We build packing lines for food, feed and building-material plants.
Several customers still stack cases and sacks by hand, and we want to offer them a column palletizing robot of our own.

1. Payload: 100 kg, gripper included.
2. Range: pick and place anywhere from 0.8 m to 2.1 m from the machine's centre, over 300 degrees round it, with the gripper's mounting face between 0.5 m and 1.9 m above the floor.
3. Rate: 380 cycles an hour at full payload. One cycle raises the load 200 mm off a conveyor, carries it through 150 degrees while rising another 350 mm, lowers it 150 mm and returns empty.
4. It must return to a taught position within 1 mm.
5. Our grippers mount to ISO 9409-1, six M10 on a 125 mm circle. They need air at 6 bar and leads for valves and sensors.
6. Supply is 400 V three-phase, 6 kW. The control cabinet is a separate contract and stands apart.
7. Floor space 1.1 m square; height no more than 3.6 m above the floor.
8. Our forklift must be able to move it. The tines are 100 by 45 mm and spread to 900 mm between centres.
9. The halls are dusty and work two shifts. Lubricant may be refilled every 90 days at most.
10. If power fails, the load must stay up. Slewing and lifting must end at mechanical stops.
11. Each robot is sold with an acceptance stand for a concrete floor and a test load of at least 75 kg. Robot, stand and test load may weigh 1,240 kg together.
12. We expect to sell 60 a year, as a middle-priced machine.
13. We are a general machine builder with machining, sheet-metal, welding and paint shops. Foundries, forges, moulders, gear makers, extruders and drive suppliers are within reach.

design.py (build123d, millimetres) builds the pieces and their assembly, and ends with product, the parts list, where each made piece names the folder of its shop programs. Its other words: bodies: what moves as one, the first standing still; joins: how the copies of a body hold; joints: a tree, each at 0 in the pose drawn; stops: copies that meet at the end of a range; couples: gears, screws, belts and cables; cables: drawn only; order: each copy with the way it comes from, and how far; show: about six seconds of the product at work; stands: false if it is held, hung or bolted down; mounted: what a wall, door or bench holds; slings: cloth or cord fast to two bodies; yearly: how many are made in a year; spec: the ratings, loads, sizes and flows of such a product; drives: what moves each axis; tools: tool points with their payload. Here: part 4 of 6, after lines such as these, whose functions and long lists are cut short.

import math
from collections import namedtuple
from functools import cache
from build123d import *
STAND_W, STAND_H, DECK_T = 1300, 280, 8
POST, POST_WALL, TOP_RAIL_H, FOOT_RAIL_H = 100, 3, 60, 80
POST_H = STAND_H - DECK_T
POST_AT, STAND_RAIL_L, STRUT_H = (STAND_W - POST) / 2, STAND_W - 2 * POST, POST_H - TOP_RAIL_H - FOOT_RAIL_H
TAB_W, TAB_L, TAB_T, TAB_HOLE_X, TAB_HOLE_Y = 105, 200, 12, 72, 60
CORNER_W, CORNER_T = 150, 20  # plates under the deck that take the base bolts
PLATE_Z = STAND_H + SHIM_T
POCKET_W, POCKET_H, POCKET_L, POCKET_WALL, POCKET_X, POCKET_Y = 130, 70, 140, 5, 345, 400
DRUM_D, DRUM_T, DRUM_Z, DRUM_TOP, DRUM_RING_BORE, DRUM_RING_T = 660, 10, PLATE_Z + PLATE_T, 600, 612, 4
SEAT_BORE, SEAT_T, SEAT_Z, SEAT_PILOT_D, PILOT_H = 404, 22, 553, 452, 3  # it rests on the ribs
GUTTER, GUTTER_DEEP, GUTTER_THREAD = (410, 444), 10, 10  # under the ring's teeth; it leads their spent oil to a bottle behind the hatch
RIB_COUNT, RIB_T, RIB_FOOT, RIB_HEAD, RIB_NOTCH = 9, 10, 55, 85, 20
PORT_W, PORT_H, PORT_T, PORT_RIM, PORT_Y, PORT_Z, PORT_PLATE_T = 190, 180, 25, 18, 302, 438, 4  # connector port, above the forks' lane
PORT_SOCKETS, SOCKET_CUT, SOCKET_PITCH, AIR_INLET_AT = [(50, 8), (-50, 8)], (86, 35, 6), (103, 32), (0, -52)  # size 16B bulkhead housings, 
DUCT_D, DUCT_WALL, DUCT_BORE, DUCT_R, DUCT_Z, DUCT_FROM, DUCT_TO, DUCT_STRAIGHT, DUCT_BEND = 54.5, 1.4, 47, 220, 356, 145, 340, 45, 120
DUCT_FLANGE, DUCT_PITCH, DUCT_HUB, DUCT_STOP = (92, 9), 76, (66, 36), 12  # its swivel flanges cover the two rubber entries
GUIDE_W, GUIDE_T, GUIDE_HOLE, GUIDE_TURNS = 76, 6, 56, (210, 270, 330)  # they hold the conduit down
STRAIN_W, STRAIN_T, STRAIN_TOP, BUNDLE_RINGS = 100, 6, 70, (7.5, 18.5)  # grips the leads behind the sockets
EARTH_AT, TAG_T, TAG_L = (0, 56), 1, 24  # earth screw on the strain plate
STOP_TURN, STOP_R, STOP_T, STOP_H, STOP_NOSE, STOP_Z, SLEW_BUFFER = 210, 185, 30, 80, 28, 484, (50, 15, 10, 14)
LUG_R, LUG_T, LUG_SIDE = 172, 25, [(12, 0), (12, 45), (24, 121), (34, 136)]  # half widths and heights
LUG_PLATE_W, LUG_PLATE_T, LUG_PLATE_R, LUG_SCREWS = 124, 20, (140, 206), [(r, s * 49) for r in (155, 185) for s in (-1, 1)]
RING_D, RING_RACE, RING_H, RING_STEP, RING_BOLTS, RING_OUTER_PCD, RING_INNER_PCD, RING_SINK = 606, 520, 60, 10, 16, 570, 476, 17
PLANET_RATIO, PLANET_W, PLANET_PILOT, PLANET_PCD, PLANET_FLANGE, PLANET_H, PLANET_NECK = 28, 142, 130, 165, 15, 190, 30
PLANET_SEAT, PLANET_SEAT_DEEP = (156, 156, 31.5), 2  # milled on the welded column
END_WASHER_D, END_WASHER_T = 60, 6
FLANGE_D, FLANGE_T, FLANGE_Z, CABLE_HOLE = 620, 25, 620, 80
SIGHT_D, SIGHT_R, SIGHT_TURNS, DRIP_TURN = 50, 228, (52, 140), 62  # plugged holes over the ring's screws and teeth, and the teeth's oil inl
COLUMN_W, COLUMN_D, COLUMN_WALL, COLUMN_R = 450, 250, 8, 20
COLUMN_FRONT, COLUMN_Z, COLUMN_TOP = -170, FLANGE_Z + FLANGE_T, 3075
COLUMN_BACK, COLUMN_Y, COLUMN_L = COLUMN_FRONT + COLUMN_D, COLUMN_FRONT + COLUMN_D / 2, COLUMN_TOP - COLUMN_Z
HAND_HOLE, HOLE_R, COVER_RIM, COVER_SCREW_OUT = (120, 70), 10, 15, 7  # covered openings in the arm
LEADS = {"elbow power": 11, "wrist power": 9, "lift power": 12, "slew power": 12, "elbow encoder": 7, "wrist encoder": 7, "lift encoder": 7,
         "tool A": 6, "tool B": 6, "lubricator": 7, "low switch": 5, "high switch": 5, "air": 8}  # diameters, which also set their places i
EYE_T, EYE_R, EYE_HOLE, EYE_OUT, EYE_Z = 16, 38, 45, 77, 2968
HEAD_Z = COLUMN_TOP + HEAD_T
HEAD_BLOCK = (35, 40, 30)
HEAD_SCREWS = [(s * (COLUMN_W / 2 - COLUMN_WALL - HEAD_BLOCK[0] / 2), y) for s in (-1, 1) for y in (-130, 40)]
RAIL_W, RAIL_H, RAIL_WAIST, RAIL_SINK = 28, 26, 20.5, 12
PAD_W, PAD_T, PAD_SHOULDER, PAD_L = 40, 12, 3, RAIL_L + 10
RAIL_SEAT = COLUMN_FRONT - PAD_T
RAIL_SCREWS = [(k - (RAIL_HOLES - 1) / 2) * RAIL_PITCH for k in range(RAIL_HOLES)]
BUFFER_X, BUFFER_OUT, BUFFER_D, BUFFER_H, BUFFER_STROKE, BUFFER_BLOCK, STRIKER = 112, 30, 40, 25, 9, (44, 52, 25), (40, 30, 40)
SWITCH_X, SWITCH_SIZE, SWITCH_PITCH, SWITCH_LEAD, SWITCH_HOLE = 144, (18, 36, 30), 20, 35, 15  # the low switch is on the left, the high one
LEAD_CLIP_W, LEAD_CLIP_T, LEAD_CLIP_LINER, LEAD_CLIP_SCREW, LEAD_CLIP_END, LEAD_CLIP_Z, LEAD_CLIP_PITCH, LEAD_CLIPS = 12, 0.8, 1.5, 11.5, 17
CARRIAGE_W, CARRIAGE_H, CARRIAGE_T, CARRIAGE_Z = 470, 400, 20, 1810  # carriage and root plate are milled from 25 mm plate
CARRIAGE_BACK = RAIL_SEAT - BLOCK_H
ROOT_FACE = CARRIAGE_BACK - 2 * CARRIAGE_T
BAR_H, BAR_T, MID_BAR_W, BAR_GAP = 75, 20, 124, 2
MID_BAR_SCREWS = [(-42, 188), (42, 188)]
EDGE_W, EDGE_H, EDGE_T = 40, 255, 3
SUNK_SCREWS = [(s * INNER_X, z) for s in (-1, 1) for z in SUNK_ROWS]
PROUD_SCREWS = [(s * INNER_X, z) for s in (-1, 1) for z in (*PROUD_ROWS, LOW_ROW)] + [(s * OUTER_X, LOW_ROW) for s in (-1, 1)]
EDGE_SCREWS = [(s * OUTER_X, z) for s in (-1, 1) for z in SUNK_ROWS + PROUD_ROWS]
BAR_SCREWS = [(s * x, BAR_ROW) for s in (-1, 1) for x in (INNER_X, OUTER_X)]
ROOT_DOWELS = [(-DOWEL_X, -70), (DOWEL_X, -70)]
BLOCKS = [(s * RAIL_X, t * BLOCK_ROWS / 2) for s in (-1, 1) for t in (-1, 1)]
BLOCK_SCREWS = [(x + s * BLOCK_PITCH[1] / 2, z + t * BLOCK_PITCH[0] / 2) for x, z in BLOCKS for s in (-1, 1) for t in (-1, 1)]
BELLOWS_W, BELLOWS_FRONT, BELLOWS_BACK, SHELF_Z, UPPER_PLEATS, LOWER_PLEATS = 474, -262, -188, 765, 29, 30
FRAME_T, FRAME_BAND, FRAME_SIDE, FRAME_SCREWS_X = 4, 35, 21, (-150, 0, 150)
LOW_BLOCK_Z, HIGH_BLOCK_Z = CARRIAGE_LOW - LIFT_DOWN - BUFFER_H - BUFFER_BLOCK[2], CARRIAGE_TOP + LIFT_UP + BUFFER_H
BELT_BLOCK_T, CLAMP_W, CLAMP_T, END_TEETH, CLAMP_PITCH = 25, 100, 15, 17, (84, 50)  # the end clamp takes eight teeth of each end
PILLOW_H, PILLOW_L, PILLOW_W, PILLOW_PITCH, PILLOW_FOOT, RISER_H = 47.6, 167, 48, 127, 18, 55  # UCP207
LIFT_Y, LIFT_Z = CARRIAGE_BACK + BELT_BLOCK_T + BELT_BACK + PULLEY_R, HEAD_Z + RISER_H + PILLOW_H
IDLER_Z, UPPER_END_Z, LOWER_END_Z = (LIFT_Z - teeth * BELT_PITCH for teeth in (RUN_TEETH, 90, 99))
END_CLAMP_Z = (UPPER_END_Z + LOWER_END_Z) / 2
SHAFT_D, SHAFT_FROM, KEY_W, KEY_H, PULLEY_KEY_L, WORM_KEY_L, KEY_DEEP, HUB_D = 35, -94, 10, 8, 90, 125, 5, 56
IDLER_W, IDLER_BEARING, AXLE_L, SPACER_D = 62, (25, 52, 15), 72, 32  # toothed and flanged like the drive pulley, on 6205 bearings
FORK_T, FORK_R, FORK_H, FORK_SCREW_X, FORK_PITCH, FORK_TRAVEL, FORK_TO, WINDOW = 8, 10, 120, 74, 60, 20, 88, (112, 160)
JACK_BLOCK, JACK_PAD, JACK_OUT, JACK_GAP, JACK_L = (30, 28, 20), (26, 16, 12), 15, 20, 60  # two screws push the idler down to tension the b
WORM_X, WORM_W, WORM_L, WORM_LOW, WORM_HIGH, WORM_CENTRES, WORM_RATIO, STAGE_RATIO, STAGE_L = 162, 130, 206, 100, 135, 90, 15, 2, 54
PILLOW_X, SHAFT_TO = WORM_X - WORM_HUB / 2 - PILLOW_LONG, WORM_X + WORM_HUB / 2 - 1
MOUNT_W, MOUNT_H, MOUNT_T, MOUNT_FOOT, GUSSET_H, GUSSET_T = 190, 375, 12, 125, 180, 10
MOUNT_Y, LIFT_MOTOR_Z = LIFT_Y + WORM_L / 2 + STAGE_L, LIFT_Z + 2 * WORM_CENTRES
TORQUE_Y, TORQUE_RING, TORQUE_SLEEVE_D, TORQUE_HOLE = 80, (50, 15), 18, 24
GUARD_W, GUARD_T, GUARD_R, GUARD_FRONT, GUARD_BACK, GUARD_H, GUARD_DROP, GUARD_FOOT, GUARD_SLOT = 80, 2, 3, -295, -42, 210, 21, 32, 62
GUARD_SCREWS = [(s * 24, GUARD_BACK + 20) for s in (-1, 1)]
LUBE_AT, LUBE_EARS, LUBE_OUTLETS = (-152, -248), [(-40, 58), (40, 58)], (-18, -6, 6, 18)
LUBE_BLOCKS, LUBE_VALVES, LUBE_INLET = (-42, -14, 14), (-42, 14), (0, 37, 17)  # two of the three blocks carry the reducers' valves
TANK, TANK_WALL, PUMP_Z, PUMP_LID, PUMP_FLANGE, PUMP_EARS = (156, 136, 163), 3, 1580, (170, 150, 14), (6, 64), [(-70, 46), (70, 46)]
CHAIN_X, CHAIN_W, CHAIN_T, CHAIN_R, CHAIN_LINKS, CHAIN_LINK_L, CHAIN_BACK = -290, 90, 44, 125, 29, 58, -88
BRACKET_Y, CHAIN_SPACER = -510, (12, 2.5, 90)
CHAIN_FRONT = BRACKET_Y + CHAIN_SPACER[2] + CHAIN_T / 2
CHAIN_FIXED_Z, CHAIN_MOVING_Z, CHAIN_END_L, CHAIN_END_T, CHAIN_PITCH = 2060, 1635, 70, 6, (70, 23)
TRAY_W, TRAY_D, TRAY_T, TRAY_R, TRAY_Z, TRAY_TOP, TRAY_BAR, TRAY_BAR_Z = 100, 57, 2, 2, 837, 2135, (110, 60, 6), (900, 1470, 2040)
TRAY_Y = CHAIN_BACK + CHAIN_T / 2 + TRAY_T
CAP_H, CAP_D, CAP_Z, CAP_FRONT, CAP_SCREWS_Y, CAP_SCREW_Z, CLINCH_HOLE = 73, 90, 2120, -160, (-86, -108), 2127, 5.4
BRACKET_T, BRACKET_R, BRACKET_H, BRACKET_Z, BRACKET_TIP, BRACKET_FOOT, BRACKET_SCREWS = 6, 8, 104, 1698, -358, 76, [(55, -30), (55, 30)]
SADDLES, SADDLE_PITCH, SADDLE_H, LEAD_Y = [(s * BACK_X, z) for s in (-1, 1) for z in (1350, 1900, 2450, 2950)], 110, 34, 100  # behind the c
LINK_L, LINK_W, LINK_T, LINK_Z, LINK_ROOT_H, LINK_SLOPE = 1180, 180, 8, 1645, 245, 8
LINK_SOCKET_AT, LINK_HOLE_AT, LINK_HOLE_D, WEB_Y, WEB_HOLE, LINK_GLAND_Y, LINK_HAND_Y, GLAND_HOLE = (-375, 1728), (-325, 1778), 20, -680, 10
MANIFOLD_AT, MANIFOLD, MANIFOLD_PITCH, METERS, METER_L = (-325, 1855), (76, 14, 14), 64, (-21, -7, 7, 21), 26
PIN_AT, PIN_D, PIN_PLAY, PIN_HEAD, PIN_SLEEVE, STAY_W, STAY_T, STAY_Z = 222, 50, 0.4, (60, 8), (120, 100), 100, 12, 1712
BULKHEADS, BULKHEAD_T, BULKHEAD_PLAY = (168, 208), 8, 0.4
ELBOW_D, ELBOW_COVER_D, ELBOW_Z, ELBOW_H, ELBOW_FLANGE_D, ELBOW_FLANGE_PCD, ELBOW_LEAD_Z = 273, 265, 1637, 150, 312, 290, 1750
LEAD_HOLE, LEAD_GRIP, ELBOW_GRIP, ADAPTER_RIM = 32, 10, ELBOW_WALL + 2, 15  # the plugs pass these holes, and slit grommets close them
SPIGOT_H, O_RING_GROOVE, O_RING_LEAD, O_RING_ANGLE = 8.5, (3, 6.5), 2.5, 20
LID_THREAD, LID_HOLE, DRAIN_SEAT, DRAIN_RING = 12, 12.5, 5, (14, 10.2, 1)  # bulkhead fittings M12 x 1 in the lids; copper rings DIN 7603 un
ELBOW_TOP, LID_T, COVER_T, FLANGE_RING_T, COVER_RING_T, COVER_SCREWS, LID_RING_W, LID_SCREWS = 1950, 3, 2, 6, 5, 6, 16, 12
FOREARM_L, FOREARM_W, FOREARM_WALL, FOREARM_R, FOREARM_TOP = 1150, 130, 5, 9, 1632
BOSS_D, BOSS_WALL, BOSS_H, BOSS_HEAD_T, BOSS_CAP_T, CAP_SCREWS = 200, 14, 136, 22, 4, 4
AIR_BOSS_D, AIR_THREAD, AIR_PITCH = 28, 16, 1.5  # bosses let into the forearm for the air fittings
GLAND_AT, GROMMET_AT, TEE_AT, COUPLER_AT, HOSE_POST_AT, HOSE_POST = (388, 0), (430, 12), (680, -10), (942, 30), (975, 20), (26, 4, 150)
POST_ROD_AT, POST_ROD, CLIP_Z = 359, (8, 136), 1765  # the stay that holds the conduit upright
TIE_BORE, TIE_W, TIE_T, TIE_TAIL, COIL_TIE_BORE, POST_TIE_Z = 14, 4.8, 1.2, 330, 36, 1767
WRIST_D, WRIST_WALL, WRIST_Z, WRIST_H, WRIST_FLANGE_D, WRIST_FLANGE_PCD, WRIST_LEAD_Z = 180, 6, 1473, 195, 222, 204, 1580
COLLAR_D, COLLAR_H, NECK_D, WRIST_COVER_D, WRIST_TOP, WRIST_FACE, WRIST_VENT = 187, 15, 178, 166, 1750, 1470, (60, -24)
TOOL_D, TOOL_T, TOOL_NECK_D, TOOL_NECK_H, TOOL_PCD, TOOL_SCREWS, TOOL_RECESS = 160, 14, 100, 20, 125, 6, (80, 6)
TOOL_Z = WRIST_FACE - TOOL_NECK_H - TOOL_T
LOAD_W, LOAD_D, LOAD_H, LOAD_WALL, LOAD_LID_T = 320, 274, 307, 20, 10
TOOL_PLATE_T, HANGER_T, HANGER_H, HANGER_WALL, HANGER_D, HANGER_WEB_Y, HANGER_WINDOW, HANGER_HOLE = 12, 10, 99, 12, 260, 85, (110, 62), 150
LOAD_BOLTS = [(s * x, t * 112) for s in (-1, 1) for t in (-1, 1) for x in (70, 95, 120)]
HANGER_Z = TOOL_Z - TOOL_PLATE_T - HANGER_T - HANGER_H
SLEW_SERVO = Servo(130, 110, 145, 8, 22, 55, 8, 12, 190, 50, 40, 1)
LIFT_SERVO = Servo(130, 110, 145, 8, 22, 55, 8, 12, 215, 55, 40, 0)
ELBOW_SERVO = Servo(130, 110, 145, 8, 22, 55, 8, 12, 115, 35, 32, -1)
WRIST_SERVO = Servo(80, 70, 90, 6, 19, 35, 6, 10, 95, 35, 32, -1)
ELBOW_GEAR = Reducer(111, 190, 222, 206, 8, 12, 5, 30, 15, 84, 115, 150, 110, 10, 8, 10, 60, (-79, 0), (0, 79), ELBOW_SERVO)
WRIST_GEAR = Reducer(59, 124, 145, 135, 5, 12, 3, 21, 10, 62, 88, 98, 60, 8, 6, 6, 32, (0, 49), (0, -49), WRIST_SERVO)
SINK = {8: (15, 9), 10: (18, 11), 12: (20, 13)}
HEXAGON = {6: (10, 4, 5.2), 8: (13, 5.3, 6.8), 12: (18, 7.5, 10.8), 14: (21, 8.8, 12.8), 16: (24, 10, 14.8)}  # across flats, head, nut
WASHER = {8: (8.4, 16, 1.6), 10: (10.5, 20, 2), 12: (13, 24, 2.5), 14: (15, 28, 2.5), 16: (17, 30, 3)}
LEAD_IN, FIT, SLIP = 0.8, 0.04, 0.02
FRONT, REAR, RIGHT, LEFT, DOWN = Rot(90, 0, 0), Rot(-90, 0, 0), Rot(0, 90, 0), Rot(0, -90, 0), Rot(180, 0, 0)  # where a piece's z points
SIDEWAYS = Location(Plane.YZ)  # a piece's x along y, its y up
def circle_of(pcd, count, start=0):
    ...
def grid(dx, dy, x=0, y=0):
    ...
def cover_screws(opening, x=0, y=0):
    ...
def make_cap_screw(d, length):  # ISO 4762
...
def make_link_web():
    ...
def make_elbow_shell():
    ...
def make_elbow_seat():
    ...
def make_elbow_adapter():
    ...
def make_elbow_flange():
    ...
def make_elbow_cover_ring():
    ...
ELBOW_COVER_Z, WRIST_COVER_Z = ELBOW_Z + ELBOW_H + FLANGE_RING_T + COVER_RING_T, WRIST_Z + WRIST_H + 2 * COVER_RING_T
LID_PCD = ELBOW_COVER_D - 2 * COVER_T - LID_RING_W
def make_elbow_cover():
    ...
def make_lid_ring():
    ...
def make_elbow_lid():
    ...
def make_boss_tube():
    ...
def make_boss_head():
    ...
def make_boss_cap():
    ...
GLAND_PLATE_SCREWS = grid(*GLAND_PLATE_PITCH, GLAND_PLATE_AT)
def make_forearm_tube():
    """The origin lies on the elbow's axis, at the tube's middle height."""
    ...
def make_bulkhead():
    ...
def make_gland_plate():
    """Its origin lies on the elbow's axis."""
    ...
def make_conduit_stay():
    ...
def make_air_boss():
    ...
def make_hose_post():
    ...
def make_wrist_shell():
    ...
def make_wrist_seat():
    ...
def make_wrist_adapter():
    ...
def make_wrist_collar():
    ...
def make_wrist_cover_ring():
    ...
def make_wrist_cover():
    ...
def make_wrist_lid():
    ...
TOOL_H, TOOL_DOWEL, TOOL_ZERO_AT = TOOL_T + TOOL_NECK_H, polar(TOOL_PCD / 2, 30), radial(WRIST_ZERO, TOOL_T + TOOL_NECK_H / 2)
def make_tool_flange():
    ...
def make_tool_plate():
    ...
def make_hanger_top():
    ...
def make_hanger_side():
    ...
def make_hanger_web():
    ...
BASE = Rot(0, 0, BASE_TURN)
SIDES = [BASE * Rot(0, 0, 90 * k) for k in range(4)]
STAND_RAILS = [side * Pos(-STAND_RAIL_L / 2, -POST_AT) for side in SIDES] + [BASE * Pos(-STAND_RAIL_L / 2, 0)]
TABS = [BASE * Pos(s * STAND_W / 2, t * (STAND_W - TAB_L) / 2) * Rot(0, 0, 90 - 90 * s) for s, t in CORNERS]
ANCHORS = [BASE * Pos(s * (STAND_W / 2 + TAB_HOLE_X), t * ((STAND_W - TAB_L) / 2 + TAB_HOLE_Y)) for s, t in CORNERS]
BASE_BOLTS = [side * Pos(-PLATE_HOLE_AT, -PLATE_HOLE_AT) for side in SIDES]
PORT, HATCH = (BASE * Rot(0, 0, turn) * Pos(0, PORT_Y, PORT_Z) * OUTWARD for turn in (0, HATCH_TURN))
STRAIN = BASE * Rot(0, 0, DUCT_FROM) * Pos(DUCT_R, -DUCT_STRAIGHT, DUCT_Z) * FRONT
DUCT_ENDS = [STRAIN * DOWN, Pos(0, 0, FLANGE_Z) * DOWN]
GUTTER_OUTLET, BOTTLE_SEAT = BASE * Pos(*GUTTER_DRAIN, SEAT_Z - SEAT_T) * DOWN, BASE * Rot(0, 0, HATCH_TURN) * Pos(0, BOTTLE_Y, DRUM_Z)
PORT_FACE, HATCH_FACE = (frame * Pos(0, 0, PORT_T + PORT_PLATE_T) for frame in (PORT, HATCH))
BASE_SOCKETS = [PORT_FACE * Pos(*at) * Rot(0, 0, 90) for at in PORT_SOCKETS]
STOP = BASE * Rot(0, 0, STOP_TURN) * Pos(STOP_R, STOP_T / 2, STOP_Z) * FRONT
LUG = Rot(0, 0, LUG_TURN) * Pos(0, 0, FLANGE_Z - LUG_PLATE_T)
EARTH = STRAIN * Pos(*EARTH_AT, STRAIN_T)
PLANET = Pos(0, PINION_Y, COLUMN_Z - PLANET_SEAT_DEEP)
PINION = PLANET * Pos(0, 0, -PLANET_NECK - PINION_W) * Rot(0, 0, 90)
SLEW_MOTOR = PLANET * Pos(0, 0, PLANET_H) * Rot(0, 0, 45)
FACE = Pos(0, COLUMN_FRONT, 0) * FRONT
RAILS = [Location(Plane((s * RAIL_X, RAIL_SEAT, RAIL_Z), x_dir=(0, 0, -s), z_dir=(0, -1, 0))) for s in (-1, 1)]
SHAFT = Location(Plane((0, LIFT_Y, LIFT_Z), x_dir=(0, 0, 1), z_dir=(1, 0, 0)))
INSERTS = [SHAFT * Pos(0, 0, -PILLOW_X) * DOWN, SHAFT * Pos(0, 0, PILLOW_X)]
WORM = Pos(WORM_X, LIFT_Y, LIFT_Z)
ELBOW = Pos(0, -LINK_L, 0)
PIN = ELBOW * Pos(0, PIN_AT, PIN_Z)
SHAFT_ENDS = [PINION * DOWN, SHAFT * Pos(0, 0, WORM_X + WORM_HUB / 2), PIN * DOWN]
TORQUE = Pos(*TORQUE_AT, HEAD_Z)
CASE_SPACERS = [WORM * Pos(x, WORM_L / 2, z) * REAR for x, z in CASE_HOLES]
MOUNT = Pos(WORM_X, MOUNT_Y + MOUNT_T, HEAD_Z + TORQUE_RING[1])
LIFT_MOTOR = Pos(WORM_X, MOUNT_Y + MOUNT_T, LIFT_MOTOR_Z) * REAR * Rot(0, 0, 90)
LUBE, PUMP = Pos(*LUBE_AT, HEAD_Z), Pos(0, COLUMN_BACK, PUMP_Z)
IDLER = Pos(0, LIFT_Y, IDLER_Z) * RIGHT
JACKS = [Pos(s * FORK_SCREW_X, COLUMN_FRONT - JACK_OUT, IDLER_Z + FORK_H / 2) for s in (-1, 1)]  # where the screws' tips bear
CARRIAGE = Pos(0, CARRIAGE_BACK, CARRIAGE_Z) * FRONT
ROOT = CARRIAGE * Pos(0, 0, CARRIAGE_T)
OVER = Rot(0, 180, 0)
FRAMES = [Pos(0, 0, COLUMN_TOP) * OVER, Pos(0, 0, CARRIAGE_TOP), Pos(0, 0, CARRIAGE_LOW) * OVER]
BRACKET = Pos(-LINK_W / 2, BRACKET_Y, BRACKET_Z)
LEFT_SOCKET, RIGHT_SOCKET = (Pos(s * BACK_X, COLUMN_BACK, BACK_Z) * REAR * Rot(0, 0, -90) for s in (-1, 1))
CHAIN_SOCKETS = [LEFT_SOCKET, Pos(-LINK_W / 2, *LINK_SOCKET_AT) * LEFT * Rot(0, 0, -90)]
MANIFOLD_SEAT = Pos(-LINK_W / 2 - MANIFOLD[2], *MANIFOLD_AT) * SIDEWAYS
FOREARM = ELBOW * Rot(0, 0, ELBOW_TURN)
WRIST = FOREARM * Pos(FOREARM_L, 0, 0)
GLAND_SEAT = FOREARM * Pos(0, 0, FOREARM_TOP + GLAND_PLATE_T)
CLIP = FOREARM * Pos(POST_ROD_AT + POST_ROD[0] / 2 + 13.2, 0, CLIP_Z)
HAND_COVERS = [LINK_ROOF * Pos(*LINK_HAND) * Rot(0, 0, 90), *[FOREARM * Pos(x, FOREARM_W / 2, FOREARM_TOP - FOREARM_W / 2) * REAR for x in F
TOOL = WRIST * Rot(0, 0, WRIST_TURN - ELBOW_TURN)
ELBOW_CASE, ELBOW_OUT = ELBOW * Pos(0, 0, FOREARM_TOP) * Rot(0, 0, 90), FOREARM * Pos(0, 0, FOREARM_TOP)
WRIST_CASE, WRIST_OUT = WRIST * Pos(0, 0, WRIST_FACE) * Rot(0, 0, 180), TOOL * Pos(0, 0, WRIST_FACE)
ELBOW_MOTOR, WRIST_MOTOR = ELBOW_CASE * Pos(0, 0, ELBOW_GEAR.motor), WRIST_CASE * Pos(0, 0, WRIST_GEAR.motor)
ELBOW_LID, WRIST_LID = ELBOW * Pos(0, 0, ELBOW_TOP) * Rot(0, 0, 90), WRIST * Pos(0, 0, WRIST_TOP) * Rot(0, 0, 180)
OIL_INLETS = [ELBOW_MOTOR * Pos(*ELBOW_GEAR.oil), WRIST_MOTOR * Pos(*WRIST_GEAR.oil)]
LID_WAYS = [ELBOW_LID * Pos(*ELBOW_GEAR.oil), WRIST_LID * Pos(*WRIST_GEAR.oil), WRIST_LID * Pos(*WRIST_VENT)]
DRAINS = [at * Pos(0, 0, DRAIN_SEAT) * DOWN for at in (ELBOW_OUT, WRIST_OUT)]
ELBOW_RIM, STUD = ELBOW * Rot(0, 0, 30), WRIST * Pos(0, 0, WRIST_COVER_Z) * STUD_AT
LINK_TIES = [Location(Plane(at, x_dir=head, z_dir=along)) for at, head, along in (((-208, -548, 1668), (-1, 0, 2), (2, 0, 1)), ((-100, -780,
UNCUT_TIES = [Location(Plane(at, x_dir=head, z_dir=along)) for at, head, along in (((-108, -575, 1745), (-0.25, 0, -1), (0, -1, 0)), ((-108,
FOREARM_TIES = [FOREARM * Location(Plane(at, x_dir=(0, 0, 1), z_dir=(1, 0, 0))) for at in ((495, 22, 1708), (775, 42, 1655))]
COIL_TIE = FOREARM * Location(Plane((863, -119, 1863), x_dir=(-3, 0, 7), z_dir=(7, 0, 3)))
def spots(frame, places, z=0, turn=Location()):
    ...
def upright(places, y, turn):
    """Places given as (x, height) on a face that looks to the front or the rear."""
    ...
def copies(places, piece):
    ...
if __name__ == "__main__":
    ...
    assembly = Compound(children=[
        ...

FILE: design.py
        *copies([rail * Pos(0, 0, POST_H - TOP_RAIL_H / 2) * SIDEWAYS for rail in STAND_RAILS], make_stand_top_rail()),  # Stand top rail
        *copies([side * Pos(-STAND_RAIL_L / 2, -STAND_RAIL_L / 2, POST_H - CORNER_T) for side in SIDES], make_stand_corner()),  # Stand corner
        BASE * Pos(0, 0, POST_H) * make_stand_deck(),  # Stand deck-1
        *copies(TABS, make_floor_tab()),  # Floor tab
        *copies(ANCHORS, make_anchor()),  # Floor anchor
        *copies([at * Pos(0, 0, TAB_T) for at in ANCHORS], make_washer(12)),  # Anchor washer
        *copies([at * Pos(0, 0, TAB_T + WASHER[12][2]) for at in ANCHORS], make_nut(12)),  # Anchor nut
        *copies([at * Pos(0, 0, STAND_H) * Rot(0, 0, 0 if k else -90) for k, at in enumerate(BASE_BOLTS)], make_shim()),  # Shim
        *copies([at * Pos(0, 0, POST_H - CORNER_T) * DOWN for at in BASE_BOLTS], make_hex_bolt(16, 100)),  # Base bolt
        *copies([at * Pos(0, 0, DRUM_Z) for at in BASE_BOLTS], make_washer(16)),  # Base washer
        *copies([at * Pos(0, 0, DRUM_Z + WASHER[16][2]) for at in BASE_BOLTS], make_nut(16)),  # Base nut

        BASE * Pos(0, 0, PLATE_Z) * make_base_plate(),  # Base plate-1
        BASE * Pos(0, 0, DRUM_Z) * make_drum_floor(),  # Drum floor-1
        STRAIN * make_strain_plate(),  # Strain plate-1
        STRAIN * Pos(0, 0, STRAIN_T) * make_bundle_entry(STRAIN_T),  # Port cable entry-1
        *copies([BASE * Rot(0, 0, turn) * Pos(DUCT_R, GUIDE_T / 2, DUCT_Z) * FRONT for turn in GUIDE_TURNS], make_duct_guide()),  # Conduit guide
        BASE * make_duct(),  # Slew conduit-1
        *copies(DUCT_ENDS, make_duct_flange()),  # Conduit flange
        *copies([at for end in DUCT_ENDS for at in spots(end, DUCT_SCREWS, DUCT_FLANGE[1])], make_cap_screw(5, 16)),  # Conduit screw
        GUTTER_OUTLET * make_fitting(GUTTER_THREAD, 8, 14, 14, 20, 6, 8),  # Gutter fitting-1
        BOTTLE_SEAT * make_oil_bottle(),  # Oil bottle-1
        *copies(spots(BASE, grid(2 * POCKET_X, 2 * POCKET_Y, -POCKET_L / 2), DRUM_Z + POCKET_H / 2, SIDEWAYS), make_fork_pocket()),  # Fork pocket
        BASE * Pos(0, 0, DRUM_Z) * Rot(0, 0, DRUM_SEAM_TURN) * make_base_drum(),  # Base drum-1
        *copies([BASE * Rot(0, 0, 90 + (k + 0.5) * 360 / RIB_COUNT) * Pos(math.sqrt((DRUM_D / 2 - DRUM_T) ** 2 - RIB_T ** 2 / 4), RIB_T / 2, DRUM_Z) * FRONT for k in range(RIB_COUNT)], make_base_rib()),  # Base rib
        BASE * Pos(0, 0, SEAT_Z - SEAT_T) * make_seat_ring(),  # Seat ring-1
        Pos(0, 0, DRUM_TOP - DRUM_RING_T) * make_drum_ring(),  # Drum ring-1
        STOP * make_slew_stop(),  # Slew stop-1
        *copies([STOP * Pos(0, 0, STOP_T), STOP * DOWN], make_buffer(*SLEW_BUFFER)),  # Slew buffer
        *copies([PORT, HATCH], make_port_frame()),  # Port frame
        EARTH * make_earth_tag(),  # Earth tag-1
        EARTH * Pos(0, 0, TAG_T) * make_cap_screw(6, 8),  # Earth screw-1
        PORT * Pos(0, 0, PORT_T) * make_port_plate(),  # Port plate-1
        HATCH * Pos(0, 0, PORT_T) * make_hatch_plate(),  # Hatch plate-1
        *copies(spots(PORT_FACE, PORT_SCREWS) + spots(HATCH_FACE, PORT_SCREWS), make_button_screw(5, 12)),  # Port screw
        BASE_SOCKETS[0] * make_socket(),  # Power socket-1
        BASE_SOCKETS[1] * make_socket(),  # Signal socket-1
        *copies(spots(PORT_FACE, SOCKET_SCREWS, 4), make_cap_screw(4, 8)),  # Socket screw
        PORT_FACE * Pos(*AIR_INLET_AT) * make_fitting(16, 12, 22, 18, 22, 8.5),  # Air inlet-1
        PORT * Pos(*AIR_INLET_AT, PORT_T) * DOWN * make_nut(16, True),  # Air inlet nut-1

        BASE * Pos(0, 0, SEAT_Z) * make_ring_inner(),  # Slewing ring inner-1
        Pos(0, 0, SEAT_Z + RING_STEP) * make_ring_outer(),  # Slewing ring outer-1
        Pos(0, 0, SEAT_Z + (RING_H + RING_STEP) / 2) * make_ring_balls(),  # Slewing ring balls-1
        *copies(spots(BASE, circle_of(RING_INNER_PCD, RING_BOLTS, 180 / RING_BOLTS), SEAT_Z + RING_H - RING_SINK), make_cap_screw(16, 60)),  # Ring screw
        *copies(spots(Location(), circle_of(RING_OUTER_PCD, RING_BOLTS), COLUMN_Z), make_cap_screw(16, 50)),  # Flange screw
        PINION * make_slew_pinion(),  # Slew pinion-1
        PINION * make_sprung_half(),  # Sprung pinion half-1
        *copies([*SHAFT_ENDS, TORQUE * Pos(0, 0, TORQUE_SLEEVE_L)], make_end_washer()),  # End washer
        *copies([end * Pos(0, 0, END_WASHER_T) for end in SHAFT_ENDS], make_hex_bolt(12, 30)),  # End screw
        PLANET * make_planetary_case(),  # Slew gearbox case-1
        PLANET * Rot(0, 0, 90) * make_planetary_output(),  # Slew gearbox output-1
        PLANET * Rot(0, 0, 45) * make_planetary_input(),  # Slew gearbox input-1
        *copies(spots(Location(), PLANET_SCREWS, COLUMN_Z - PLANET_SEAT_DEEP + PLANET_FLANGE), make_cap_screw(10, 35)),  # Slew gearbox screw
        SLEW_MOTOR * make_servo_stator(SLEW_SERVO),  # Slew stator-1
        SLEW_MOTOR * make_servo_rotor(SLEW_SERVO),  # Slew rotor-1
        SLEW_MOTOR * make_servo_brake(SLEW_SERVO),  # Slew brake-1
        SLEW_MOTOR * make_servo_encoder(SLEW_SERVO),  # Slew encoder-1
        *copies(spots(SLEW_MOTOR, circle_of(SLEW_SERVO.pcd, 4, 45), SLEW_SERVO.flange), make_cap_screw(8, 25)),  # Slew motor screw

        Pos(0, 0, FLANGE_Z) * make_foot_flange(),  # Foot flange-1
        LUG * make_lug_plate(),  # Lug plate-1
        LUG * Pos(LUG_R, 0, -LUG_SIDE[-1][1]) * SIDEWAYS * make_stop_lug(),  # Stop lug-1
        *copies(spots(LUG, LUG_SCREWS, 0, DOWN), make_cap_screw(12, 45)),  # Lug screw
        *copies(spots(Location(), SIGHTS, COLUMN_Z), make_grommet(SIGHT_D, FLANGE_T, 0)),  # Flange plug
        Pos(0, 0, FLANGE_Z) * OVER * make_bundle_entry(FLANGE_T),  # Flange grommet-1
        Pos(0, COLUMN_Y, COLUMN_Z) * make_column_tube(),  # Column tube-1
        *copies([rail * Pos(0, 0, -PAD_T) for rail in RAILS], make_rail_pad()),  # Rail pad
        *copies([Pos(0, COLUMN_Y, EYE_Z) * Rot(0, 0, turn) * Pos(COLUMN_W / 2 + EYE_OUT, EYE_T / 2) * FRONT for turn in (0, 180)], make_lifting_eye()),  # Lifting eye
        *copies(spots(Location(), HEAD_SCREWS, COLUMN_TOP - HEAD_BLOCK[2]), make_head_block()),  # Head block
        *copies([Pos(s * BUFFER_X, COLUMN_FRONT - BUFFER_BLOCK[1] / 2, z) for z in (LOW_BLOCK_Z, HIGH_BLOCK_Z) for s in (-1, 1)], make_buffer_block()),  # Buffer block
        *copies([Pos(s * BUFFER_X, COLUMN_FRONT - BUFFER_OUT, z) * turn for z, turn in ((LOW_BLOCK_Z + BUFFER_BLOCK[2], Location()), (HIGH_BLOCK_Z, DOWN)) for s in (-1, 1)], make_buffer(BUFFER_D, BUFFER_H, 8, 20)),  # Lift buffer
        Pos(0, COLUMN_FRONT, SHELF_Z - FRAME_T) * make_bellows_shelf(),  # Bellows shelf-1
        *copies(spots(Location(), SHELF_HOLES, SHELF_Z - FRAME_T, DOWN), make_grommet(SHELF_HOLE, FRAME_T, 0)),  # Shelf plug
        *copies([Pos(CHAIN_X, TRAY_Y + TRAY_BAR[2], z) * FRONT for z in TRAY_BAR_Z], make_tray_bar()),  # Tray bar
        *copies(RAILS, make_rail()),  # Rail
        *copies([rail * Pos(x, 0, RAIL_H - RAIL_SINK) for rail in RAILS for x in RAIL_SCREWS], make_cap_screw(8, 25)),  # Rail screw
        *copies([Pos(x, RAIL_SEAT, CARRIAGE_Z + z) * FRONT * Rot(0, 0, math.copysign(90, -z)) for x, z in BLOCKS], make_rail_block()),  # Rail block
        *copies(spots(FACE, SWITCHES), make_limit_switch()),  # Limit switch
        *copies(spots(FACE, SWITCH_SCREWS, SWITCH_SIZE[2]), make_cap_screw(4, 35)),  # Switch screw
        *copies(spots(FACE, LEAD_CLIP_SCREWS, 0, Pos(LEAD_CLIP_SCREW, 0) * Rot(0, 0, 180)), make_lead_clip()),  # Lead clip
        *copies(spots(FACE, LEAD_CLIP_SCREWS, 2 * LEAD_CLIP_T), make_button_screw(5, 8)),  # Lead clip screw
        Pos(0, 0, COLUMN_TOP) * make_head_plate(),  # Head plate-1
        *copies(spots(Location(), HEAD_SCREWS, HEAD_Z - SINK[12][1]), make_cap_screw(12, 30)),  # Head screw

        SHAFT * make_lift_shaft(),  # Lift shaft-1
        SHAFT * make_pulley(),  # Drive pulley-1
        SHAFT * Pos(SHAFT_D / 2 - KEY_DEEP, 0, 0) * RIGHT * make_key(PULLEY_KEY_L),  # Shaft key-1
        SHAFT * Pos(SHAFT_D / 2 - KEY_DEEP, 0, WORM_X) * RIGHT * make_key(WORM_KEY_L),  # Worm key-1
        *copies([Pos(s * PILLOW_X, LIFT_Y, HEAD_Z) * Rot(0, 0, 90) for s in (-1, 1)], make_riser()),  # Riser
        *copies([Pos(s * PILLOW_X, LIFT_Y, HEAD_Z + RISER_H) * Rot(0, 0, 90) for s in (-1, 1)], make_pillow_housing()),  # Pillow block housing
        *copies(INSERTS, make_pillow_outer_ring()),  # Pillow block outer ring
        *copies(INSERTS, make_pillow_inner_ring()),  # Pillow block inner ring
        *copies([at * grub * Pos(0, 0, (SHAFT_D - SLIP) / 2 + 6) for at in INSERTS for grub in GRUBS], make_set_screw()),  # Set screw
        *copies(spots(Location(), PILLOW_SCREWS, HEAD_Z + RISER_H + PILLOW_FOOT), make_washer(14)),  # Pillow washer
        *copies(spots(Location(), PILLOW_SCREWS, HEAD_Z + RISER_H + PILLOW_FOOT + WASHER[14][2]), make_hex_bolt(14, 90)),  # Pillow bolt
        WORM * make_worm_case(),  # Worm case-1
        WORM * make_worm_cap(),  # Worm end cap-1
        WORM * make_worm_dust_cap(),  # Worm dust cap-1
        WORM * make_worm_wheel(),  # Worm wheel-1
        WORM * make_worm_shaft(),  # Worm shaft-1
        WORM * make_stage_case(),  # Helical stage case-1
        WORM * STAGE * Rot(0, 0, 90) * STAGE.inverse() * make_stage_pinion(),  # Helical stage pinion-1
        Pos(WORM_X, MOUNT_Y + MOUNT_T, LIFT_MOTOR_Z) * FRONT * make_motor_plate(),  # Motor plate-1
        MOUNT * make_motor_foot(),  # Motor foot-1
        *copies(spots(MOUNT, [(s * (MOUNT_W / 2 - 12) - GUSSET_T / 2, 0) for s in (-1, 1)], MOUNT_T, SIDEWAYS), make_motor_gusset()),  # Motor gusset
        *copies(CASE_SPACERS, make_case_spacer()),  # Case spacer
        *copies([at * Pos(0, 0, STAGE_L + MOUNT_T) for at in CASE_SPACERS], make_cap_screw(12, 80)),  # Case screw
        *copies([TORQUE, TORQUE * Pos(0, 0, TORQUE_RING[1] + MOUNT_T)], make_sleeve(TORQUE_RING[0], TORQUE_SLEEVE_D, TORQUE_RING[1])),  # Torque buffer
        TORQUE * make_torque_sleeve(),  # Torque sleeve-1
        TORQUE * Pos(0, 0, TORQUE_SLEEVE_L + END_WASHER_T) * make_hex_bolt(12, 65),  # Torque bolt-1
        LIFT_MOTOR * make_servo_stator(LIFT_SERVO),  # Lift stator-1
        LIFT_MOTOR * make_servo_rotor(LIFT_SERVO),  # Lift rotor-1
        LIFT_MOTOR * make_servo_brake(LIFT_SERVO),  # Lift brake-1
        LIFT_MOTOR * make_servo_encoder(LIFT_SERVO),  # Lift encoder-1
        *copies(spots(LIFT_MOTOR, circle_of(LIFT_SERVO.pcd, 4, 45), LIFT_SERVO.flange), make_cap_screw(8, 40)),  # Lift motor screw
        Pos(0, 0, HEAD_Z) * SIDEWAYS * make_guard_band(),  # Guard band-1
        *copies([Pos(x, 0, HEAD_Z) * SIDEWAYS for x in (-GUARD_W / 2, GUARD_W / 2 - GUARD_T)], make_guard_cheek()),  # Guard cheek
        *copies(spots(Location(), GUARD_SCREWS, HEAD_Z + GUARD_T), make_cap_screw(6, 16)),  # Guard screw
        LUBE * make_distributor(),  # Oil distributor-1
        *copies([LUBE * Pos(x, 0) for x in LUBE_VALVES], make_oil_valve()),  # Oil valve
        LUBE * make_pressure_switch(),  # Oil pressure switch-1
        LUBE * make_pressure_switch_cap(),  # Pressure switch cap-1
        PUMP * make_oil_tank(),  # Oil tank-1
        PUMP * make_oil_pump(),  # Oil pump-1
        PUMP * make_oil_pump_motor(),  # Oil pump motor-1
        PUMP * make_float_switch(),  # Oil level switch-1
        *copies(upright(PUMP_SCREWS, COLUMN_BACK + PUMP_FLANGE[0], REAR), make_cap_screw(6, 12)),  # Pump screw
        *copies(spots(LUBE, LUBE_EARS, 5), make_cap_screw(6, 16)),  # Lubricator screw

        IDLER * make_idler(),  # Idler-1
        IDLER * Pos(0, 0, -AXLE_L / 2) * make_idler_axle(),  # Idler axle-1
        *copies([IDLER * Pos(0, 0, z) for z in (-IDLER_W / 2, IDLER_LAND - IDLER_W / 2)], make_bearing_ring(True)),  # Idler bearing outer
        *copies([IDLER * Pos(0, 0, z) for z in (-IDLER_W / 2, IDLER_LAND - IDLER_W / 2)], make_bearing_ring(False)),  # Idler bearing inner
        *copies([IDLER * Pos(0, 0, z) for z in (-IDLER_W / 2 - SPACER_L, IDLER_W / 2)], make_idler_spacer()),  # Idler spacer
        *copies([Pos(0, COLUMN_FRONT, IDLER_Z) * turn for turn in (OVER, Location())], make_idler_bracket()),  # Idler bracket
        *copies([at * Pos(0, JACK_OUT - FORK_T, 0) for at in JACKS], make_jack_pad()),  # Jack pad
        *copies([IDLER * turn * Pos(0, 0, AXLE_L / 2 + FORK_T) for turn in (DOWN, Location())], make_cap_screw(10, 25)),  # Axle screw
        *copies(spots(FACE, FORK_SCREWS, FORK_T), make_washer(8)),  # Idler washer
        *copies(spots(FACE, FORK_SCREWS, FORK_T + WASHER[8][2]), make_cap_screw(8, 20)),  # Idler screw
        *copies([at * Pos(0, JACK_OUT - JACK_BLOCK[1] / 2, JACK_GAP) for at in JACKS], make_jack_block()),  # Jack block
        *copies([at * Pos(0, 0, JACK_GAP + JACK_BLOCK[2]) for at in JACKS], make_nut(8, True)),  # Jack nut
        *copies([at * Pos(0, 0, JACK_L) for at in JACKS], make_hex_bolt(8, JACK_L)),  # Jack screw

        CARRIAGE * make_carriage_plate(),  # Carriage plate-1
        *copies(spots(CARRIAGE, STRIKERS, -STRIKER[2]), make_striker()),  # Striker
        *copies(spots(CARRIAGE, STRIKER_SCREWS, CARRIAGE_T - SINK[8][1]), make_cap_screw(8, 25)),  # Striker screw
        *copies(spots(CARRIAGE, BLOCK_SCREWS, CARRIAGE_T - SINK[8][1]), make_cap_screw(8, 20)),  # Block screw
        CARRIAGE * Pos(0, 0, -BELT_BLOCK_T) * make_belt_block(),  # Belt block-1
        Pos(0, CARRIAGE_BACK + BELT_BLOCK_T + CLAMP_H, END_CLAMP_Z) * FRONT * make_belt_end_clamp(),  # Belt end clamp-1
        *copies(spots(CARRIAGE, LOWER_END_SCREWS, -SINK[8][1]), make_cap_screw(8, 30)),  # Lower clamp screw
        *copies(spots(ROOT, CLAMP_SCREWS[:2], CARRIAGE_T) + spots(ROOT, CLAMP_SCREWS[2:], BAR_T), make_cap_screw(8, 80)),  # Upper clamp screw
        ROOT * make_middle_bar(),  # Middle bar-1
        *copies(spots(ROOT, MID_BAR_SCREWS, BAR_T), make_cap_screw(8, 35)),  # Middle bar screw
        *copies([ROOT * Pos(0, 0, BAR_T) * OVER, ROOT], make_side_bar()),  # Side bar
        *copies(spots(ROOT, BAR_SCREWS, BAR_T), make_cap_screw(10, 35)),  # Bar screw
        ROOT * make_root_plate(),  # Root plate-1
        *copies(spots(ROOT, ROOT_DOWELS, -16), make_dowel(12, 32)),  # Root dowel
        *copies(spots(ROOT, SUNK_SCREWS, CARRIAGE_T - SINK[10][1]), make_cap_screw(10, 25)),  # Sunk root screw
        *copies(spots(ROOT, PROUD_SCREWS, CARRIAGE_T), make_cap_screw(10, 35)),  # Root screw
        *copies([ROOT * Pos(0, 0, CARRIAGE_T + EDGE_T) * OVER, ROOT * Pos(0, 0, CARRIAGE_T)], make_edge_plate()),  # Edge plate
        *copies(spots(ROOT, EDGE_SCREWS, CARRIAGE_T + EDGE_T), make_cap_screw(10, 40)),  # Edge screw
        *copies(FRAMES, make_bellows_frame()),  # Bellows frame
        *copies([at for frame in FRAMES for at in spots(frame, FRAME_SCREWS, FRAME_T)], make_flat_screw(4, 12)),  # Frame screw

        Pos(CHAIN_X, TRAY_Y, TRAY_Z) * make_chain_tray(),  # Chain tray-1
        *copies(upright(CHAIN_SCREWS, TRAY_Y - TRAY_T - CHAIN_END_T, FRONT), make_button_screw(6, 16)),  # Chain fixed screw
        *copies([Pos(CHAIN_X, CHAIN_BACK, CHAIN_FIXED_Z) * SIDEWAYS, Pos(CHAIN_X, CHAIN_FRONT, CHAIN_MOVING_Z) * Rot(0, 0, 180) * SIDEWAYS], make_chain_end()),  # Chain end
        *copies(upright(CHAIN_END_SCREWS, BRACKET_Y - BRACKET_T, FRONT), make_cap_screw(6, 110)),  # Chain moving screw
        *copies(upright(CHAIN_END_SCREWS, BRACKET_Y, REAR), make_chain_spacer()),  # Chain spacer
        *copies(upright(CHAIN_SCREWS, TRAY_Y, REAR) + upright(CHAIN_END_SCREWS, BRACKET_Y + CHAIN_SPACER[2] + CHAIN_END_T, REAR), make_lock_nut(6)),  # Chain nut
        Pos(CHAIN_X, CAP_FRONT, CAP_Z) * make_tray_cap(),  # Tray cap-1
        Pos(CHAIN_X, CAP_FRONT, CAP_Z + CAP_H - TRAY_T) * make_cap_top(),  # Tray cap top-1
        *copies([Pos(CHAIN_X - TRAY_W / 2 - TRAY_T, y, CAP_SCREW_Z) * LEFT for y in CAP_SCREWS_Y], make_button_screw(4, 6)),  # Cap screw
        *copies([Pos(CHAIN_X - TRAY_W / 2 + TRAY_T, y, CAP_SCREW_Z) * RIGHT for y in CAP_SCREWS_Y], make_clinch_nut()),  # Cap nut
        BRACKET * make_chain_bracket(),  # Chain bracket-1
        *copies([BRACKET * Pos(-BRACKET_T, y, z) * LEFT for y, z in BRACKET_SCREWS], make_cap_screw(8, 16)),  # Bracket screw
        *copies(CHAIN_SOCKETS, make_socket()),  # Chain socket
        *copies([at for socket in CHAIN_SOCKETS for at in spots(socket, grid(*SOCKET_PITCH), 4)], make_cap_screw(4, 12)),  # Chain socket screw
        *copies(CHAIN_SOCKETS, make_hood()),  # Chain plug
        RIGHT_SOCKET * make_socket(),  # Column socket-1
        *copies(spots(RIGHT_SOCKET, grid(*SOCKET_PITCH), 4), make_cap_screw(4, 12)),  # Column socket screw
        RIGHT_SOCKET * make_hood(),  # Column plug-1
        *copies(spots(FACE, SWITCH_HOLES), make_grommet(SWITCH_HOLE, COLUMN_WALL, LEADS["high switch"])),  # Switch grommet
        *copies(upright(SADDLES, COLUMN_BACK, REAR), make_saddle()),  # Cable saddle
        *copies(upright(SADDLES, COLUMN_BACK + SADDLE_H, FRONT), make_saddle_cap()),  # Saddle cap
        *copies(upright(SADDLE_SCREWS, COLUMN_BACK + SADDLE_H, REAR), make_cap_screw(6, 40)),  # Saddle screw

        Pos(-LINK_W / 2, ROOT_FACE, LINK_Z) * SIDEWAYS * make_link_left_side(),  # Link left side-1
        Pos(LINK_INSIDE / 2, ROOT_FACE, LINK_Z) * SIDEWAYS * make_link_right_side(),  # Link right side-1
        Pos(0, ROOT_FACE, LINK_Z) * make_link_floor(),  # Link floor-1
        LINK_ROOF * Pos(0, 0, -LINK_T) * make_link_roof(),  # Link roof-1
        Pos(0, WEB_Y, LINK_Z + LINK_T + WEB_H / 2) * FRONT * make_link_web(),  # Link web-1
        *copies([LINK_ROOF * Pos(*LINK_GLAND), GLAND_SEAT * Pos(*GLAND_AT)], make_fitting(GLAND_HOLE, 10, 38, 36, 36, 27)),  # Conduit gland
        PIN * make_elbow_stop_pin(),  # Elbow stop pin-1
        *copies([ELBOW * Pos(0, PIN_AT, z) for z in (LINK_Z + LINK_T, STAY_Z)], make_pin_stay()),  # Pin stay
        PIN * make_sleeve(PIN_SLEEVE[0], PIN_D - 1, PIN_SLEEVE[1]),  # Elbow buffer-1
        *copies(HAND_COVERS, make_hand_cover()),  # Hand cover
        *copies([at for frame in HAND_COVERS for at in spots(frame, cover_screws(HAND_HOLE), COVER_T)], make_button_screw(4, 8)),  # Cover screw
        MANIFOLD_SEAT * make_manifold(),  # Oil manifold-1
        *copies(spots(MANIFOLD_SEAT, [(-MANIFOLD_PITCH / 2, 0), (MANIFOLD_PITCH / 2, 0)], 0, OVER), make_cap_screw(4, 20)),  # Manifold screw
        *copies(LINK_TIES + UNCUT_TIES + FOREARM_TIES, make_cable_tie()),  # Cable tie
        COIL_TIE * make_cable_tie(COIL_TIE_BORE),  # Coil tie-1
        FOREARM * Pos(*HOSE_POST_AT, POST_TIE_Z) * make_cable_tie(HOSE_POST[0]),  # Post tie-1
        ELBOW * Pos(0, 0, ELBOW_Z) * make_elbow_shell(),  # Elbow shell-1
        ELBOW * Pos(0, ELBOW_D / 2, ELBOW_LEAD_Z) * REAR * make_grommet(LEAD_HOLE, ELBOW_GRIP),  # Elbow grommet-1
        WRIST * Pos(LEAD_GRIP - WRIST_D / 2, 0, WRIST_LEAD_Z) * RIGHT * make_grommet(LEAD_HOLE, LEAD_GRIP),  # Shell grommet-1
        Pos(-LINK_W / 2, *LINK_HOLE_AT) * LEFT * make_grommet(LINK_HOLE_D, LINK_T),  # Link grommet-1
        ELBOW_CASE * Pos(0, 0, ELBOW_GEAR.low) * make_elbow_seat(),  # Elbow seat-1
        ELBOW_RIM * Pos(0, 0, ELBOW_Z + ELBOW_H) * make_elbow_flange(),  # Elbow flange-1
        ELBOW_CASE * make_reducer_case(ELBOW_GEAR),  # Elbow reducer case-1
        ELBOW_CASE * make_reducer_bearings(ELBOW_GEAR),  # Elbow main bearings-1
        ELBOW_CASE * make_reducer_seal(ELBOW_GEAR),  # Elbow lip seal-1
        ELBOW_CASE * make_reducer_input(ELBOW_GEAR),  # Elbow reducer input-1
        ELBOW_OUT * make_reducer_discs(ELBOW_GEAR),  # Elbow reducer discs-1
        ELBOW_OUT * make_reducer_output(ELBOW_GEAR),  # Elbow reducer output-1
        ELBOW_CASE * Pos(0, 0, ELBOW_GEAR.seat + ELBOW_GEAR.flange + sum(O_RING_GROOVE) / 2) * make_o_ring(ELBOW_GEAR),  # Elbow O-ring-1
        ELBOW_CASE * Pos(0, 0, ELBOW_GEAR.seat + ELBOW_GEAR.flange) * make_elbow_adapter(),  # Elbow adapter-1
        *copies(spots(ELBOW_CASE, circle_of(ELBOW_GEAR.pcd, ELBOW_GEAR.screws, 15), ELBOW_GEAR.seat + ELBOW_GEAR.flange + ADAPTER_RIM), make_cap_screw(8, 50)),  # Elbow case screw
        ELBOW_MOTOR * make_servo_stator(ELBOW_SERVO),  # Elbow stator-1
        ELBOW_MOTOR * make_servo_rotor(ELBOW_SERVO),  # Elbow rotor-1
        ELBOW_MOTOR * make_servo_brake(ELBOW_SERVO),  # Elbow brake-1
        ELBOW_MOTOR * make_servo_encoder(ELBOW_SERVO),  # Elbow encoder-1
        *copies(spots(ELBOW_MOTOR, circle_of(ELBOW_SERVO.pcd, 4, 45), ELBOW_SERVO.flange), make_cap_screw(8, 25)),  # Elbow motor screw
        ELBOW_RIM * Pos(0, 0, ELBOW_COVER_Z - COVER_RING_T) * make_elbow_cover_ring(),  # Elbow cover ring-1
        ELBOW * Pos(0, 0, ELBOW_COVER_Z) * make_elbow_cover(),  # Elbow cover-1
        ELBOW_LID * Pos(0, 0, -LID_T - COVER_RING_T) * make_lid_ring(),  # Lid ring-1
        ELBOW_LID * Pos(0, 0, -LID_T) * make_elbow_lid(),  # Elbow lid-1
        *copies(spots(ELBOW_LID, circle_of(LID_PCD, LID_SCREWS, 60)), make_cap_screw(5, 8)),  # Lid screw
        *copies(spots(ELBOW_RIM, circle_of(ELBOW_FLANGE_PCD, COVER_SCREWS), ELBOW_COVER_Z), make_button_screw(5, 10)),  # Elbow cover screw
        *copies(OIL_INLETS, make_fitting(8, 8, 11, 10, 16, 4, 6)),  # Oil fitting
        *copies(LID_WAYS, make_fitting(LID_THREAD, 11, 14, 13, 16, 6.2)),  # Lid fitting
        Pos(*DRIP_AT, COLUMN_Z) * make_fitting(6, 5, 10, 9.8, 16, 3, 4),  # Drip fitting-1
        *copies([at * Pos(0, 0, -LID_T) * DOWN for at in LID_WAYS], make_nut(LID_THREAD, True)),  # Oil fitting nut
        *copies(DRAINS, make_sleeve(*DRAIN_RING)),  # Drain plug ring
        *copies([at * Pos(0, 0, DRAIN_RING[2]) for at in DRAINS], make_drain_plug()),  # Drain plug
        *copies([ELBOW_MOTOR * Pos(*ELBOW_GEAR.vent), WRIST_MOTOR * Pos(*WRIST_GEAR.vent)], make_fitting(8, 8, 11, 10, 10, 3)),  # Breather

        FOREARM * Pos(0, 0, FOREARM_TOP - BOSS_H) * make_boss_tube(),  # Boss tube-1
        ELBOW_OUT * Pos(0, 0, -BOSS_HEAD_T) * make_boss_head(),  # Boss head-1
        ELBOW_OUT * Pos(*output_dowel(ELBOW_GEAR), -12) * make_dowel(ELBOW_GEAR.dowel, 24),  # Elbow dowel-1
        *copies(spots(ELBOW_OUT, circle_of(ELBOW_GEAR.out_pcd, ELBOW_GEAR.out_screws), -BOSS_HEAD_T, DOWN), make_cap_screw(10, 40)),  # Elbow output screw
        FOREARM * Pos(0, 0, FOREARM_TOP - BOSS_H) * DOWN * make_boss_cap(),  # Boss cap-1
        *copies(spots(FOREARM, circle_of(BOSS_D - BOSS_WALL, CAP_SCREWS, 45), FOREARM_TOP - BOSS_H - BOSS_CAP_T, DOWN), make_flat_screw(4, 12)),  # Boss cap screw
        FOREARM * Pos(0, 0, FOREARM_TOP - FOREARM_W / 2) * make_forearm_tube(),  # Forearm tube-1
        *copies([FOREARM * Pos(x - BULKHEAD_T / 2, 0, FOREARM_TOP - FOREARM_W / 2 - BULKHEAD_PLAY / 2) * RIGHT for x in BULKHEADS], make_bulkhead()),  # Forearm bulkhead
        FOREARM * Pos(0, 0, FOREARM_TOP) * make_gland_plate(),  # Gland plate-1
        *copies(spots(GLAND_SEAT, GLAND_PLATE_SCREWS), make_button_screw(5, 12)),  # Gland plate screw
        GLAND_SEAT * Pos(POST_ROD_AT, 0) * make_conduit_stay(),  # Conduit stay-1
        FOREARM * Pos(*HOSE_POST_AT, FOREARM_TOP) * make_hose_post(),  # Hose post-1
        FOREARM * Pos(*HOSE_POST_AT, FOREARM_TOP + HOSE_POST[2]) * make_tool_plug(),  # Tool plug-1
        CLIP * make_conduit_clip(),  # Conduit clip-1
        GLAND_SEAT * Pos(*GROMMET_AT) * make_tool_lead_entry(),  # Forearm grommet-1
        *copies(spots(FOREARM, [TEE_AT, COUPLER_AT], FOREARM_TOP - AIR_THREAD), make_air_boss()),  # Air boss
        FOREARM * Pos(*TEE_AT, FOREARM_TOP) * make_air_tee(),  # Air tee-1
        FOREARM * Pos(*COUPLER_AT, FOREARM_TOP) * make_air_coupler(),  # Air coupler-1
        WRIST * Pos(0, 0, WRIST_Z) * make_wrist_shell(),  # Wrist shell-1
        WRIST_CASE * Pos(0, 0, WRIST_GEAR.low) * make_wrist_seat(),  # Wrist seat-1
        WRIST * Pos(0, 0, WRIST_Z + WRIST_H - COLLAR_H) * make_wrist_collar(),  # Wrist collar-1
        WRIST_CASE * make_reducer_case(WRIST_GEAR),  # Wrist reducer case-1
        WRIST_CASE * make_reducer_bearings(WRIST_GEAR),  # Wrist main bearings-1
        WRIST_CASE * make_reducer_seal(WRIST_GEAR),  # Wrist lip seal-1
        WRIST_CASE * make_reducer_input(WRIST_GEAR),  # Wrist reducer input-1
        WRIST_OUT * make_reducer_discs(WRIST_GEAR),  # Wrist reducer discs-1
        WRIST_OUT * make_reducer_output(WRIST_GEAR),  # Wrist reducer output-1
        WRIST_CASE * Pos(0, 0, WRIST_GEAR.seat + WRIST_GEAR.flange + sum(O_RING_GROOVE) / 2) * make_o_ring(WRIST_GEAR),  # Wrist O-ring-1
        WRIST_CASE * Pos(0, 0, WRIST_GEAR.seat + WRIST_GEAR.flange) * make_wrist_adapter(),  # Wrist adapter-1
        *copies(spots(WRIST_CASE, circle_of(WRIST_GEAR.pcd, WRIST_GEAR.screws, 15), WRIST_GEAR.seat + WRIST_GEAR.flange + ADAPTER_RIM), make_cap_screw(5, 40)),  # Wrist case screw
        WRIST_MOTOR * make_servo_stator(WRIST_SERVO),  # Wrist stator-1
        WRIST_MOTOR * make_servo_rotor(WRIST_SERVO),  # Wrist rotor-1
        WRIST_MOTOR * make_servo_brake(WRIST_SERVO),  # Wrist brake-1
        WRIST_MOTOR * make_servo_encoder(WRIST_SERVO),  # Wrist encoder-1
        *copies(spots(WRIST_MOTOR, circle_of(WRIST_SERVO.pcd, 4, 45), WRIST_SERVO.flange), make_cap_screw(6, 20)),  # Wrist motor screw
        WRIST * Pos(0, 0, WRIST_COVER_Z - COVER_RING_T) * make_wrist_cover_ring(),  # Wrist cover ring-1
        WRIST * Pos(0, 0, WRIST_COVER_Z) * make_wrist_cover(),  # Wrist cover-1
        WRIST_LID * Pos(0, 0, -LID_T) * make_wrist_lid(),  # Wrist lid-1
        STUD * Pos(0, 0, math.sqrt((WRIST_COVER_D / 2 - COVER_T) ** 2 - (HEXAGON[6][0] / 2) ** 2)) * DOWN * make_hex_bolt(6, 16),  # Cover stud-1
        STUD * Pos(0, 0, WRIST_COVER_D / 2) * make_nut(6),  # Cover stud nut-1
        *copies(spots(WRIST, circle_of(WRIST_FLANGE_PCD, COVER_SCREWS), WRIST_COVER_Z), make_flat_screw(5, 10)),  # Wrist cover screw

        TOOL * Pos(0, 0, TOOL_Z) * make_tool_flange(),  # Tool flange-1
        WRIST_OUT * Pos(*output_dowel(WRIST_GEAR), -8) * make_dowel(WRIST_GEAR.dowel, 16),  # Wrist dowel-1
        *copies(spots(TOOL, circle_of(WRIST_GEAR.out_pcd, WRIST_GEAR.out_screws), TOOL_Z + TOOL_RECESS[1] + SINK[8][1], DOWN), make_cap_screw(8, 30)),  # Wrist output screw
        TOOL * Pos(*TOOL_DOWEL, TOOL_Z - 11) * make_dowel(10, 24),  # Tool dowel-1
        TOOL * Pos(0, 0, TOOL_Z - TOOL_PLATE_T) * make_tool_plate(),  # Tool plate-1
        *copies(spots(TOOL, circle_of(TOOL_PCD, TOOL_SCREWS), TOOL_Z - TOOL_PLATE_T, DOWN), make_cap_screw(10, 25)),  # Tool screw
        TOOL * Pos(0, 0, HANGER_Z + HANGER_H) * make_hanger_top(),  # Hanger top-1
        *copies([TOOL * Rot(0, 0, turn) * Pos(LOAD_W / 2 - 4 - HANGER_WALL, 0, HANGER_Z + HANGER_H / 2) * SIDEWAYS for turn in (0, 180)], make_hanger_side()),  # Hanger side
        *copies([TOOL * Rot(0, 0, turn) * Pos(0, HANGER_T / 2 - HANGER_WEB_Y, HANGER_Z + HANGER_H / 2) * FRONT for turn in (0, 180)], make_hanger_web()),  # Hanger web
        *copies(spots(TOOL, LOAD_BOLTS, TOOL_Z), make_hex_bolt(8, 45)),  # Weight bolt
